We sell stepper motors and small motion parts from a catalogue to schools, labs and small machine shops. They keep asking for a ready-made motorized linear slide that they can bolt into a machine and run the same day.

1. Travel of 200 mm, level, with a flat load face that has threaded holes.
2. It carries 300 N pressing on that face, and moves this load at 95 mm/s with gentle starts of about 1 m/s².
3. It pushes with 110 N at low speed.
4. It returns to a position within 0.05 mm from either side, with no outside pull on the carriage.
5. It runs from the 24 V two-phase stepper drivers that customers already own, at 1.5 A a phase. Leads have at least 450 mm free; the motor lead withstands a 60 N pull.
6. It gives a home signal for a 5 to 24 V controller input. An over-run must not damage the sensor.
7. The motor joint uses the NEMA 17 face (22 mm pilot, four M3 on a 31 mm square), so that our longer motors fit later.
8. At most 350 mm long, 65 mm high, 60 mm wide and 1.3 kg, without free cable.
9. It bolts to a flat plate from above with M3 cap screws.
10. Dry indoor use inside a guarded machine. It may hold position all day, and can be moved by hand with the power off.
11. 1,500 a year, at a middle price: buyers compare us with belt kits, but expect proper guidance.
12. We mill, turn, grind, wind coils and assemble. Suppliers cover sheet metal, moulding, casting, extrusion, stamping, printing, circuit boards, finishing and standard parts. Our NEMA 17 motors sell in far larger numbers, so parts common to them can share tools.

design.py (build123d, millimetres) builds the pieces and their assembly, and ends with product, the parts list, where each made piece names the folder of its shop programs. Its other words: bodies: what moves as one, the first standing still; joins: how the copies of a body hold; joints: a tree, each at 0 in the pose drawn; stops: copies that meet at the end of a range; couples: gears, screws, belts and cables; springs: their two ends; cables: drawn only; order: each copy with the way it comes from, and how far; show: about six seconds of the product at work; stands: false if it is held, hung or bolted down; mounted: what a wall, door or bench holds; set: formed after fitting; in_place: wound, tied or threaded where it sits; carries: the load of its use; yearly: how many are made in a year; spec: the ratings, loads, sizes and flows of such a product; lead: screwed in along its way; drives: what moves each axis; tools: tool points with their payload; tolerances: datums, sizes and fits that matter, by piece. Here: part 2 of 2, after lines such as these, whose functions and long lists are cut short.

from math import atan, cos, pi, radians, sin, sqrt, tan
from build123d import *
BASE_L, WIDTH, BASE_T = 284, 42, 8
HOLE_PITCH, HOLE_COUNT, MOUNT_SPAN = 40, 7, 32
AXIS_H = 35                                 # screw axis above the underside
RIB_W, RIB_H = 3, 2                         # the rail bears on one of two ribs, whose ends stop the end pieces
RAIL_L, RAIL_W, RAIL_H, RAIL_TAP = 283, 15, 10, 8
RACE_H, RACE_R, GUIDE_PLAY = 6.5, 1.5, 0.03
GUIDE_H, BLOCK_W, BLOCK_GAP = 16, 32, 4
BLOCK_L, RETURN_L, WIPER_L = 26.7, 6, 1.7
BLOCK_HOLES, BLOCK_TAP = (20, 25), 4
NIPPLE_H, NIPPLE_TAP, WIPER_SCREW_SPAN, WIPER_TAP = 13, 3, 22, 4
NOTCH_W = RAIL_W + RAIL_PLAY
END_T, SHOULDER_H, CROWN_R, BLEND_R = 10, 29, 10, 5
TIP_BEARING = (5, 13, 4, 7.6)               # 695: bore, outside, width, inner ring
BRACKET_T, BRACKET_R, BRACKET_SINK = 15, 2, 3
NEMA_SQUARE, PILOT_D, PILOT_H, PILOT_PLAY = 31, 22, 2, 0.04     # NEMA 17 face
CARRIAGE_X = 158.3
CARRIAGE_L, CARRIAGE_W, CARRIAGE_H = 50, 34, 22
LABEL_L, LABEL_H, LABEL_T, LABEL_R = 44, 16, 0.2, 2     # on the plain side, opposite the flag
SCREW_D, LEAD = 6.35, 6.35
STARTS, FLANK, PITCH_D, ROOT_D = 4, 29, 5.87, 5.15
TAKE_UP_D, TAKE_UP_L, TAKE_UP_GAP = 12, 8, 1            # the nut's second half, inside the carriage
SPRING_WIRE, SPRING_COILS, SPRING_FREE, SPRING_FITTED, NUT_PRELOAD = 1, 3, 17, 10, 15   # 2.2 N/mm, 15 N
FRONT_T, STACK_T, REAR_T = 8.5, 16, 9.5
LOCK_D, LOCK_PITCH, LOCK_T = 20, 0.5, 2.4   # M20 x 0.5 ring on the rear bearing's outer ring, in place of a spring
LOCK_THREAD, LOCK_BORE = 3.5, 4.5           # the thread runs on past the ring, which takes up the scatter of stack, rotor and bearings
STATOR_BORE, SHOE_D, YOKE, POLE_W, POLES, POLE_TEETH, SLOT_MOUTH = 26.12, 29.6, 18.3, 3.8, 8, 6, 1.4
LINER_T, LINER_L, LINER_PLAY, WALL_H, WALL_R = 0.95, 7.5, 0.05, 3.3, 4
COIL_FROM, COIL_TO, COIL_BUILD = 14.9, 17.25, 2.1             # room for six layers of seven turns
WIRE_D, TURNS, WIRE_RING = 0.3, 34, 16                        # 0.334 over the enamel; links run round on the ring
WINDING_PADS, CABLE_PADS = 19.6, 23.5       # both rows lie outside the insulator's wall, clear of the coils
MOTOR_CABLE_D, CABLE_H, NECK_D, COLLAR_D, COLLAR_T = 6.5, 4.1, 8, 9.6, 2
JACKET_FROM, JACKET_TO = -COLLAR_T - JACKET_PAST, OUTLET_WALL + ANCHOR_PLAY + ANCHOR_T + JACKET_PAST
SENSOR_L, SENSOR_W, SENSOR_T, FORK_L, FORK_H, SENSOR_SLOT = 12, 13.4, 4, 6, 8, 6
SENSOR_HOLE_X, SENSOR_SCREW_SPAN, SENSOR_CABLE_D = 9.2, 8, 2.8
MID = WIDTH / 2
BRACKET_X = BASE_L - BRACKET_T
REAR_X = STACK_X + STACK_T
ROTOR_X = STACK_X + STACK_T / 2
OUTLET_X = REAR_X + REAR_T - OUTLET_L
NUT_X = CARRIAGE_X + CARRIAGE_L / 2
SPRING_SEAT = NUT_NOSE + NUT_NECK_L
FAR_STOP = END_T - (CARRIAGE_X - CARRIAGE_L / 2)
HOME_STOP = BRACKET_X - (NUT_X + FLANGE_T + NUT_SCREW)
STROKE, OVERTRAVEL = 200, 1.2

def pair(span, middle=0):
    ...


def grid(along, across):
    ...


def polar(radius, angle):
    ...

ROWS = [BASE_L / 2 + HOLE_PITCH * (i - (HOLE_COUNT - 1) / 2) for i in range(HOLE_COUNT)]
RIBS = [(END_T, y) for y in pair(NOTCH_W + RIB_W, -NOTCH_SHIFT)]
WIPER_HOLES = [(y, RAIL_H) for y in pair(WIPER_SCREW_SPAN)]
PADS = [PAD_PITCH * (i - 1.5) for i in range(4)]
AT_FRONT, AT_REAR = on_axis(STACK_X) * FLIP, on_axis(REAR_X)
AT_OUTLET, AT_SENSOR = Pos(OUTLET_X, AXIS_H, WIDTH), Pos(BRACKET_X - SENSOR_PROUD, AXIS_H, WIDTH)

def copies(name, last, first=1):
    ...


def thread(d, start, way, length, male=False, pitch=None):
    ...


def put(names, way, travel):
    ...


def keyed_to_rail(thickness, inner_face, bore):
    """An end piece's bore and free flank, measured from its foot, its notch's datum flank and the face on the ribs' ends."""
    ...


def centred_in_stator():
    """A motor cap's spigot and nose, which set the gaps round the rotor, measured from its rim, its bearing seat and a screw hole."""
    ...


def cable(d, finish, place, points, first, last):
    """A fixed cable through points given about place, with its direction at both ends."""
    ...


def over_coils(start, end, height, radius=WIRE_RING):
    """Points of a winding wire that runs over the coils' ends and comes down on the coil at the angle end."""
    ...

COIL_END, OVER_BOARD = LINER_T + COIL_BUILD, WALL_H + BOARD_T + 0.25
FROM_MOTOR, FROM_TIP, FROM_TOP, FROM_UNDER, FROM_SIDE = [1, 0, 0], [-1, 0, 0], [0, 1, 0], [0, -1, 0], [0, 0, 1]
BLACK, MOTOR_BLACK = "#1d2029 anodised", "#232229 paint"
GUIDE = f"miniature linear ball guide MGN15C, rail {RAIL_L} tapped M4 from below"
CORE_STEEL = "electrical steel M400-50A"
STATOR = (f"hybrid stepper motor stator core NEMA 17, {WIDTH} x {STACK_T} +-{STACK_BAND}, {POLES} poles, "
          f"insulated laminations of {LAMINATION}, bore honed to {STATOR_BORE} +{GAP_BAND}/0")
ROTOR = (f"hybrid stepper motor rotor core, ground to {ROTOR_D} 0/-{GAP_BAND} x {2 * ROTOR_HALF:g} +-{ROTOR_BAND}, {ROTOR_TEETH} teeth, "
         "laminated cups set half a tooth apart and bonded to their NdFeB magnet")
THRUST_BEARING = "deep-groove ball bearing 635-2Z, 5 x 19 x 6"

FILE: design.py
NUT = (f"anti-backlash flange nut 1/4-16 stub Acme, 4 starts, PTFE-filled acetal, with compression spring {SPRING_WIRE} x {TAKE_UP_D}, "
       f"{SPRING_COILS} coils, free length {SPRING_FREE}")
NUT_SET = ["Lead nut-1", "Take-up nut-1", "Nut spring-1"]
BLOCK = ["Ball block-1", *copies("Return cap", 2), *copies("Wiper", 2), *copies("Wiper screw", 4), "Grease nipple-1"]
LOAD_FACE = [CARRIAGE_X, AXIS_H + CARRIAGE_H / 2, MID]
HOME = HOME_STOP - OVERTRAVEL
BORE_ZONE, FLANK_BAND = 0.04, 0.03          # foot, notch and bore are finished in one set-up
RIB_MIDDLE = BASE_T + RIB_H / 2
THRUST = 110                                # N at the carriage: the most that the slide is sold for, at low speed

# The motor holds 250 N mm, and in full steps, the worst case, runs with 0.707 of it; microsteps at 1.5 A rms give about 0.85.
# Greased, the filled acetal slides on the rolled flanks at 0.1; at full thrust and speed they see 0.28 of their 0.39 MPa m/s.
RUNNING_TORQUE, BEARING_DRAG, FRICTION = 250 / sqrt(2), 2, 0.1
LEAD_ANGLE, FRICTION_ANGLE = atan(LEAD / pi / PITCH_D), atan(FRICTION / cos(radians(FLANK / 2)))
RAISING, LOWERING = (PITCH_D / 2 * tan(LEAD_ANGLE + way * FRICTION_ANGLE) for way in (1, -1))       # N mm for each N
PULL_OUT = int((RUNNING_TORQUE - BEARING_DRAG - NUT_PRELOAD * (RAISING - LOWERING)) / RAISING)      # N at the carriage

product = {
    "name": "NEMA 17 lead-screw linear slide, 200 mm stroke, with home sensor",
    "yearly": 1500,
    "pieces": {
        "Base": {"folder": "base", "material": "aluminium 6061-T6", "finish": BLACK},
        "End block": {"folder": "end_block", "material": "aluminium 6061-T6", "finish": BLACK},
        "Motor bracket": {"folder": "motor_bracket", "material": "aluminium 6061-T6", "finish": BLACK},
        "Carriage": {"folder": "carriage", "material": "aluminium 6061-T6", "finish": BLACK},
        "Flag": {"folder": "flag", "material": "steel DC01", "finish": "blackened steel"},
        "Front cap": {"folder": "front_cap", "material": "aluminium A380", "finish": MOTOR_BLACK},
        "Rear cap": {"folder": "rear_cap", "material": "aluminium A380", "finish": MOTOR_BLACK,
                     "threads": [thread(LOCK_D, (0, 0, REAR_T), (0, 0, -1), LOCK_THREAD, pitch=LOCK_PITCH)]},
        "Lock ring": {"folder": "lock_ring", "material": "free-cutting steel 11SMnPb30", "finish": "blackened steel",
                      "threads": [thread(LOCK_D, (0, 0, 0), (0, 0, 1), LOCK_T, male=True, pitch=LOCK_PITCH)]},
        "Front insulator": {"folder": "front_insulator", "material": "PA6-GF30", "finish": "white plastic"},
        "Rear insulator": {"folder": "rear_insulator", "material": "PA6-GF30", "finish": "white plastic", "set": True},
        "Spacer": {"folder": "spacer", "material": "aluminium 6061-T6", "finish": "aluminium"},
        "Lead board": {"folder": "lead_board", "material": "FR4", "finish": "green plastic"},
        "Cable outlet": {"folder": "cable_outlet", "material": "PA6-GF30", "finish": "#26262e plastic"},
        "Grommet": {"folder": "grommet", "material": "TPU", "finish": "black rubber"},
        "Lead screw": {"bought": "rolled and polished lead screw 1/4-16 stub Acme, 4 starts, lead 6.35, both ends finished for 5 mm bearings",
                       "material": "stainless steel 303", "finish": "stainless steel", "grams": 62},
        "Lead nut": {"bought": NUT, "material": "acetal (POM)", "finish": "#dcb04a plastic", "grams": 4.3},
        "Take-up nut": {"bought": NUT, "material": "acetal (POM)", "finish": "#dcb04a plastic", "grams": 0.9},
        "Nut spring": {"bought": NUT, "material": "stainless spring steel 301", "finish": "stainless steel", "grams": 1},
        "Motor cable": {"bought": f"PVC cable 4 x 0.34 mm2, {MOTOR_CABLE_D} across", "material": "PVC", "finish": "black rubber", "grams": 0.4},
        "Rail": {"bought": GUIDE, "material": "steel", "finish": "steel", "grams": 310,
                 "threads": [thread(4, (x - BASE_L / 2, 0, 0), (0, 0, 1), RAIL_TAP) for x in ROWS]},
        "Ball block": {"bought": GUIDE, "material": "steel", "finish": "steel", "grams": 52,
                       "threads": [*[thread(3, (x, y, GUIDE_H), (0, 0, -1), BLOCK_TAP) for x, y in grid(*BLOCK_HOLES)],
                                   *[thread(2, (x, y, z), (-x, 0, 0), WIPER_TAP) for x in pair(BLOCK_L) for y, z in WIPER_HOLES]]},
        "Return cap": {"bought": GUIDE, "material": "acetal (POM)", "finish": "black plastic", "grams": 2.4,
                       "threads": [thread(3, (BLOCK_L / 2, 0, NIPPLE_H), (1, 0, 0), RETURN_L)]},
        "Wiper": {"bought": GUIDE, "material": "acetal (POM)", "finish": "dark grey plastic", "grams": 0.8},
        "Grease nipple": {"bought": GUIDE, "material": "steel", "finish": "steel", "grams": 0.4,
                          "threads": [thread(3, (0, 0, 0), (0, 0, -1), NIPPLE_TAP, male=True)]},
        "Wiper screw": {"bought": GUIDE, "material": "steel", "finish": "blackened steel", "grams": 0.3,
                        "threads": [thread(2, (0, 0, 0), (0, 0, -1), 10, male=True)]},
        "Stator stack": {"bought": STATOR, "material": CORE_STEEL, "finish": "#2e2b30 paint", "grams": 91},
        "Coil": {"bought": f"enamelled copper wire {WIRE_D} grade 1, class B, 1.5 A; {TURNS} turns, 0.43 ohm a coil",
                 "material": "copper", "finish": "copper", "grams": 1.1},
        "Rotor cup": {"bought": ROTOR, "material": CORE_STEEL, "finish": "steel", "grams": 23},
        "Rotor magnet": {"bought": ROTOR, "material": "NdFeB", "finish": "nickel", "grams": 4.4},
        "Motor bearing inner": {"bought": THRUST_BEARING, "material": "steel", "finish": "steel", "grams": 1.8},
        "Motor bearing outer": {"bought": THRUST_BEARING, "material": "steel", "finish": "steel", "grams": 6.7},
        "Tip bearing inner": {"bought": "BEARING 695"},
        "Tip bearing outer": {"bought": "BEARING 695"},
        "E-clip": {"bought": "DIN6799 4"},
        "Label": {"bought": f"printed self-adhesive label {LABEL_L} x {LABEL_H}: LEVEL TRAVEL ONLY - NO BRAKE, LOAD CAN DROP",
                  "material": "PVC", "finish": "#e8c83a plastic", "grams": 0.2},
        "Home sensor": {"bought": "slot photoelectric sensor PM-L25, NPN, 5 to 24 V, 15 mA, with cable", "material": "PBT",
                        "finish": "black plastic", "grams": 3},
        "Rail screw": {"bought": "ISO4762 M4x10", "finish": "stainless steel"},
        "Corner screw": {"bought": "ISO4762 M4x10", "finish": "stainless steel"},
        "Nut screw": {"bought": "ISO4762 M2.5x8", "finish": "stainless steel"},
        "Carriage screw": {"bought": "ISO7045 M3x20", "finish": "blackened steel"},
        "Motor screw": {"bought": "ISO7045 M3x16", "finish": "blackened steel"},
        "Tie screw": {"bought": "ISO7045 M3x25", "finish": "zinc steel"},
        "Sensor screw": {"bought": "ISO7045 M3x8", "finish": "blackened steel"},
        "Flag screw": {"bought": "ISO7045 M2.5x5", "finish": "blackened steel"},
        "Outlet screw": {"bought": "ISO4762 M2.5x5", "finish": "blackened steel"},
    },
    "bodies": {
        "frame": ["Base-1"],
        "carriage": ["Carriage-1", *BLOCK, *copies("Carriage screw", 4), *NUT_SET, *copies("Nut screw", 3), "Flag-1",
                     *copies("Flag screw", 2), "Label-1"],
        "rotor": ["Lead screw-1", *copies("Rotor cup", 2), "Rotor magnet-1", *copies("Spacer", 2),
                  *copies("Motor bearing inner", 2), "Tip bearing inner-1", "E-clip-1"],
    },
    # Every screw and the lock ring are set with thread locker, which is not listed as a join
    # The glue is a retaining compound for 175 C; thrust and torque load it with 0.7 MPa.
    # It cures in a jig that holds the rotor's ground outside in line with both bearings, to a run-out of 0.01.
    "joins": [
        ["Motor bearing inner-1", "Lead screw-1", "press"],
        *[[name, "Lead screw-1", "glue"] for name in [*copies("Rotor cup", 2), "Motor bearing inner-2"]],
        ["Grommet-1", "Motor cable-1", "overmould"],
        ["Rear insulator-1", "Lead board-1", "stake"],
        ["Label-1", "Carriage-1", "glue"],                      # by its own adhesive
    ],
    "joints": [
        {"name": "travel", "type": "slide", "on": "frame", "moves": "carriage", "at": [CARRIAGE_X, BASE_T + RACE_H, MID],
         "axis": [1, 0, 0], "range": [FAR_STOP, HOME_STOP]},
        {"name": "screw", "type": "hinge", "on": "frame", "moves": "rotor", "at": [ROTOR_X, AXIS_H, MID], "axis": [1, 0, 0]},
    ],
    # The flag breaks the beam 2.4 before the home stop, where all three nut screws meet the bracket; one is named
    "stops": [{"joint": "travel", "at": FAR_STOP, "between": ["Carriage-1", "End block-1"]},
              {"joint": "travel", "at": HOME_STOP, "between": ["Nut screw-2", "Motor bracket-1"]}],
    "couples": [{"follows": "screw", "drive": "travel", "ratio": -360 / LEAD, "between": ["Lead screw-1", "Lead nut-1"], "starts": STARTS}],
    # The preload is twice the loaded guide's drag, so the carriage comes to rest on the same flanks from either side.
    "springs": [{"copy": "Nut spring-1", "from": ["carriage", [NUT_X + SPRING_SEAT - SPRING_FITTED, AXIS_H, MID]],
                 "to": ["carriage", [NUT_X + SPRING_SEAT, AXIS_H, MID]]}],
    "drives": [{"joint": "travel", "by": ["Stator stack-1", "Rotor cup-1"], "rated": THRUST, "peak": PULL_OUT, "speed": 95.25, "brake": False}],
    # The 300 N are borne by the guide, with the travel level. The screw can be driven backward: upright, it needs current to hold.
    "tools": [{"on": "Carriage-1", "at": LOAD_FACE, "payload_kg": 30.6}],
    "carries": [{"on": ["Carriage-1"], "newtons": 300, "way": [0, -1, 0]}],
    # Supply, driver and stop button stand in the user's cabinet; the stop button cuts the driver's 24 V.
    # Motor rail: a microstepping driver on 24 V, 1.5 A rms a phase, through the thick cable (4 x 0.34 mm2) to the lead board:
    #   A+ red, A- red and white, B+ green, B- green and white; each phase is four coils in series, wound in turn
    #   left and right, 1.7 ohm. The 7.7 W leave through the stack and the front cap into bracket and base.
    # Sensor rail: 5 to 24 V, 15 mA, through the thin cable: brown plus, blue ground, black NPN signal to the home input.
    # There is no brake, encoder or fan. Both cables are 500 long with free ends; their first 150 are drawn
    "cables": [
        cable(MOTOR_CABLE_D, "black rubber", AT_OUTLET,
              [(JACKET_FROM, 0, CABLE_H), (-12.5, 0, 11.5), (-18.8, 0, 25), (-23.7, 0, 45), (-23.5, 0, 63),
               (-22.5, 0, 78), (-25.5, 0, 98), (-26.5, 0, 114), (-25.5, 0, 132)], (-1, 0, 0), (0.1, 0, 1)),
        cable(SENSOR_CABLE_D, "black rubber", AT_SENSOR,
              [(SENSOR_L, 0, SENSOR_T / 2), (20, -4, 3.4), (27, -8.5, 9), (30, -8, 21.5), (24.5, -3, 47), (20, 3, 78),
               (15.5, 6, 102), (8.5, 6, 130)], (1, 0, 0), (-0.2, 0, 1)),
        *[cable(1.2, f"{colour} plastic", AT_REAR,
                [(0.65 * x, MID + CABLE_H - 0.8, OUTLET_X + JACKET_TO - REAR_X), (x, CABLE_PADS, WALL_H)], (0, 0, 1), (0, 0, 1))
          for x, colour in zip(PADS, ("red", "#e8a0a0", "green", "#a0d8a8"))],
        *[cable(WIRE_D, "copper", AT_REAR,
                [(x, WINDING_PADS, OVER_BOARD), (x, COIL_TO, OVER_BOARD), *way, *over_coils(start, end, OVER_BOARD, radius)],
                (0, -1, 0), (*polar(1, end + (90 if end > start else -90)), -0.5))
          for x, way, start, end, radius in ((PADS[0], [(-6.2, 14.9, OVER_BOARD)], 130, 180, 16.5),
                                             (PADS[1], [(-4, 14.9, OVER_BOARD)], 125, 270, 15.4),
                                             (PADS[2], [], 75, 40, 15.4),
                                             (PADS[3], [(6.2, 14.9, OVER_BOARD)], 50, -45, 16.5))],
        *[cable(WIRE_D, "copper", AT_FRONT, [(*polar(WIRE_RING, a), COIL_END), *over_coils(a + 18, a + 90, WALL_H + lift)],
                (*polar(1, a + 90), 0.4), (*polar(1, a + 180), -0.4))
          for lift, angles in ((0.4, (0, 90, 180)), (1, (225, 315, 45))) for a in angles],
    ],
    "order": [
        {"group": "lead", "steps": [
            {"put": ["Motor cable-1"]},
            {"put": ["Grommet-1"], "in_place": "poured"},
            put("Lead board-1", FROM_MOTOR, 10)]},              # onto the four cores, which are soldered on the bench
        {"group": "stator", "steps": [
            {"put": ["Stator stack-1"]},
            put("Front insulator-1", FROM_TIP, 15),
            put("Rear insulator-1", FROM_MOTOR, 15),
            {"put": copies("Coil", POLES), "in_place": "wound"},
            put("@lead", FROM_MOTOR, 20)]},                     # staked; then the windings' ends are soldered from above
        {"group": "slider", "steps": [
            {"put": ["Carriage-1"]},
            put("Label-1", [0, 0, -1], 15),
            put(NUT_SET, FROM_MOTOR, 40),                       # on its arbor, which the screw pushes out
            put(copies("Nut screw", 3), FROM_MOTOR, 15)]},
        {"group": "drive", "steps": [
            {"put": ["Lead screw-1"]},
            put(["Motor bearing inner-1", "Motor bearing outer-1"], FROM_MOTOR, 40),
            put("Spacer-1", FROM_MOTOR, 35),
            put([*copies("Rotor cup", 2), "Rotor magnet-1"], FROM_MOTOR, 30),
            put("Spacer-2", FROM_MOTOR, 15),
            put(["Motor bearing inner-2", "Motor bearing outer-2"], FROM_MOTOR, 15),
            put("Front cap-1", FROM_TIP, 300),
            put("@stator", FROM_MOTOR, 35),
            put("Rear cap-1", FROM_MOTOR, 15),
            put(copies("Tie screw", 4), FROM_MOTOR, 35),
            put("Lock ring-1", FROM_MOTOR, 10),                 # 0.08 N m: no end play, and about 25 N on the bearings
            put("Cable outlet-1", FROM_SIDE, 15),
            put(copies("Outlet screw", 2), FROM_SIDE, 15),
            put("Motor bracket-1", FROM_TIP, 290),
            put(copies("Motor screw", 4), FROM_TIP, 25),
            {**put("@slider", FROM_TIP, 190), "lead": LEAD, "at": [NUT_X, AXIS_H, MID]},      # onto the greased screw
            put(["Tip bearing inner-1", "Tip bearing outer-1"], FROM_TIP, 15),
            put("E-clip-1", FROM_UNDER, 15)]},
        {"put": ["Base-1"]},
        put(["Rail-1", *BLOCK], FROM_TOP, 20),                  # held against the datum rib while it is screwed down
        put(copies("Rail screw", HOLE_COUNT), FROM_UNDER, 20),
        {"put": ["@drive"], "path": [[1, 0, 0], [0, 30, 0]]},   # down over the rail, then against the ribs' ends
        put(copies("Corner screw", 4, 3), FROM_UNDER, 20),      # with the bracket held against the rail's datum flank
        put("End block-1", FROM_TIP, 20),                       # along the rail, against the ribs' ends
        put(copies("Corner screw", 2), FROM_UNDER, 20),         # with the block held against the same flank
        put(copies("Carriage screw", 4), FROM_TOP, 30),         # last, once the nut has centred the carriage on the screw
        put(["Home sensor-1", "Flag-1"], FROM_SIDE, 20),
        put(copies("Sensor screw", 2) + copies("Flag screw", 2), FROM_SIDE, 15),
    ],
    "show": [{"move": {"travel": HOME}, "seconds": 1.3}, {"move": {"travel": HOME - STROKE}, "seconds": 3.3},
             {"move": {"travel": 0}, "seconds": 2.1}],
    # The screw's tip lies 283.5 from the motor's front bearing and follows an offset of 0.14 with under 0.3 N.
    "tolerances": {
        "Base": {"datums": [[BASE_L / 2, RAIL_W / 4, BASE_T], [BASE_L / 2, RAIL_W / 2, RIB_MIDDLE], [BRACKET_X, RIBS[1][1], RIB_MIDDLE]],
                 "features": [{"at": [BASE_L / 2, RAIL_W / 2 - NOTCH_W, RIB_MIDDLE], "place": FLANK_BAND}]},
        "End block": keyed_to_rail(END_T, END_T, TIP_BEARING[1]),
        "Motor bracket": keyed_to_rail(BRACKET_T, 0, PILOT_D),
        "Front cap": centred_in_stator(),
        "Rear cap": centred_in_stator(),
    },
    # It is bolted by its base into a machine, whose guard covers the pinch between the carriage and the end pieces.
    "stands": False,
    "mounted": ["Base-1"],
    "spec": {"size": [318, 56, None], "grams": 1120, "volts": 24,
             "work": [{"drive": "travel", "by": "motor", "out": "travel", "travel": STROKE, "newtons": THRUST, "rated": PULL_OUT}],
             "mates": [["Motor bracket-1", "NEMA 17"]],
             "loads": [{"on": "Carriage-1", "newtons": 300, "way": [0, -1, 0], "at": LOAD_FACE}, {"joint": "travel", "newtons": THRUST}]},
}
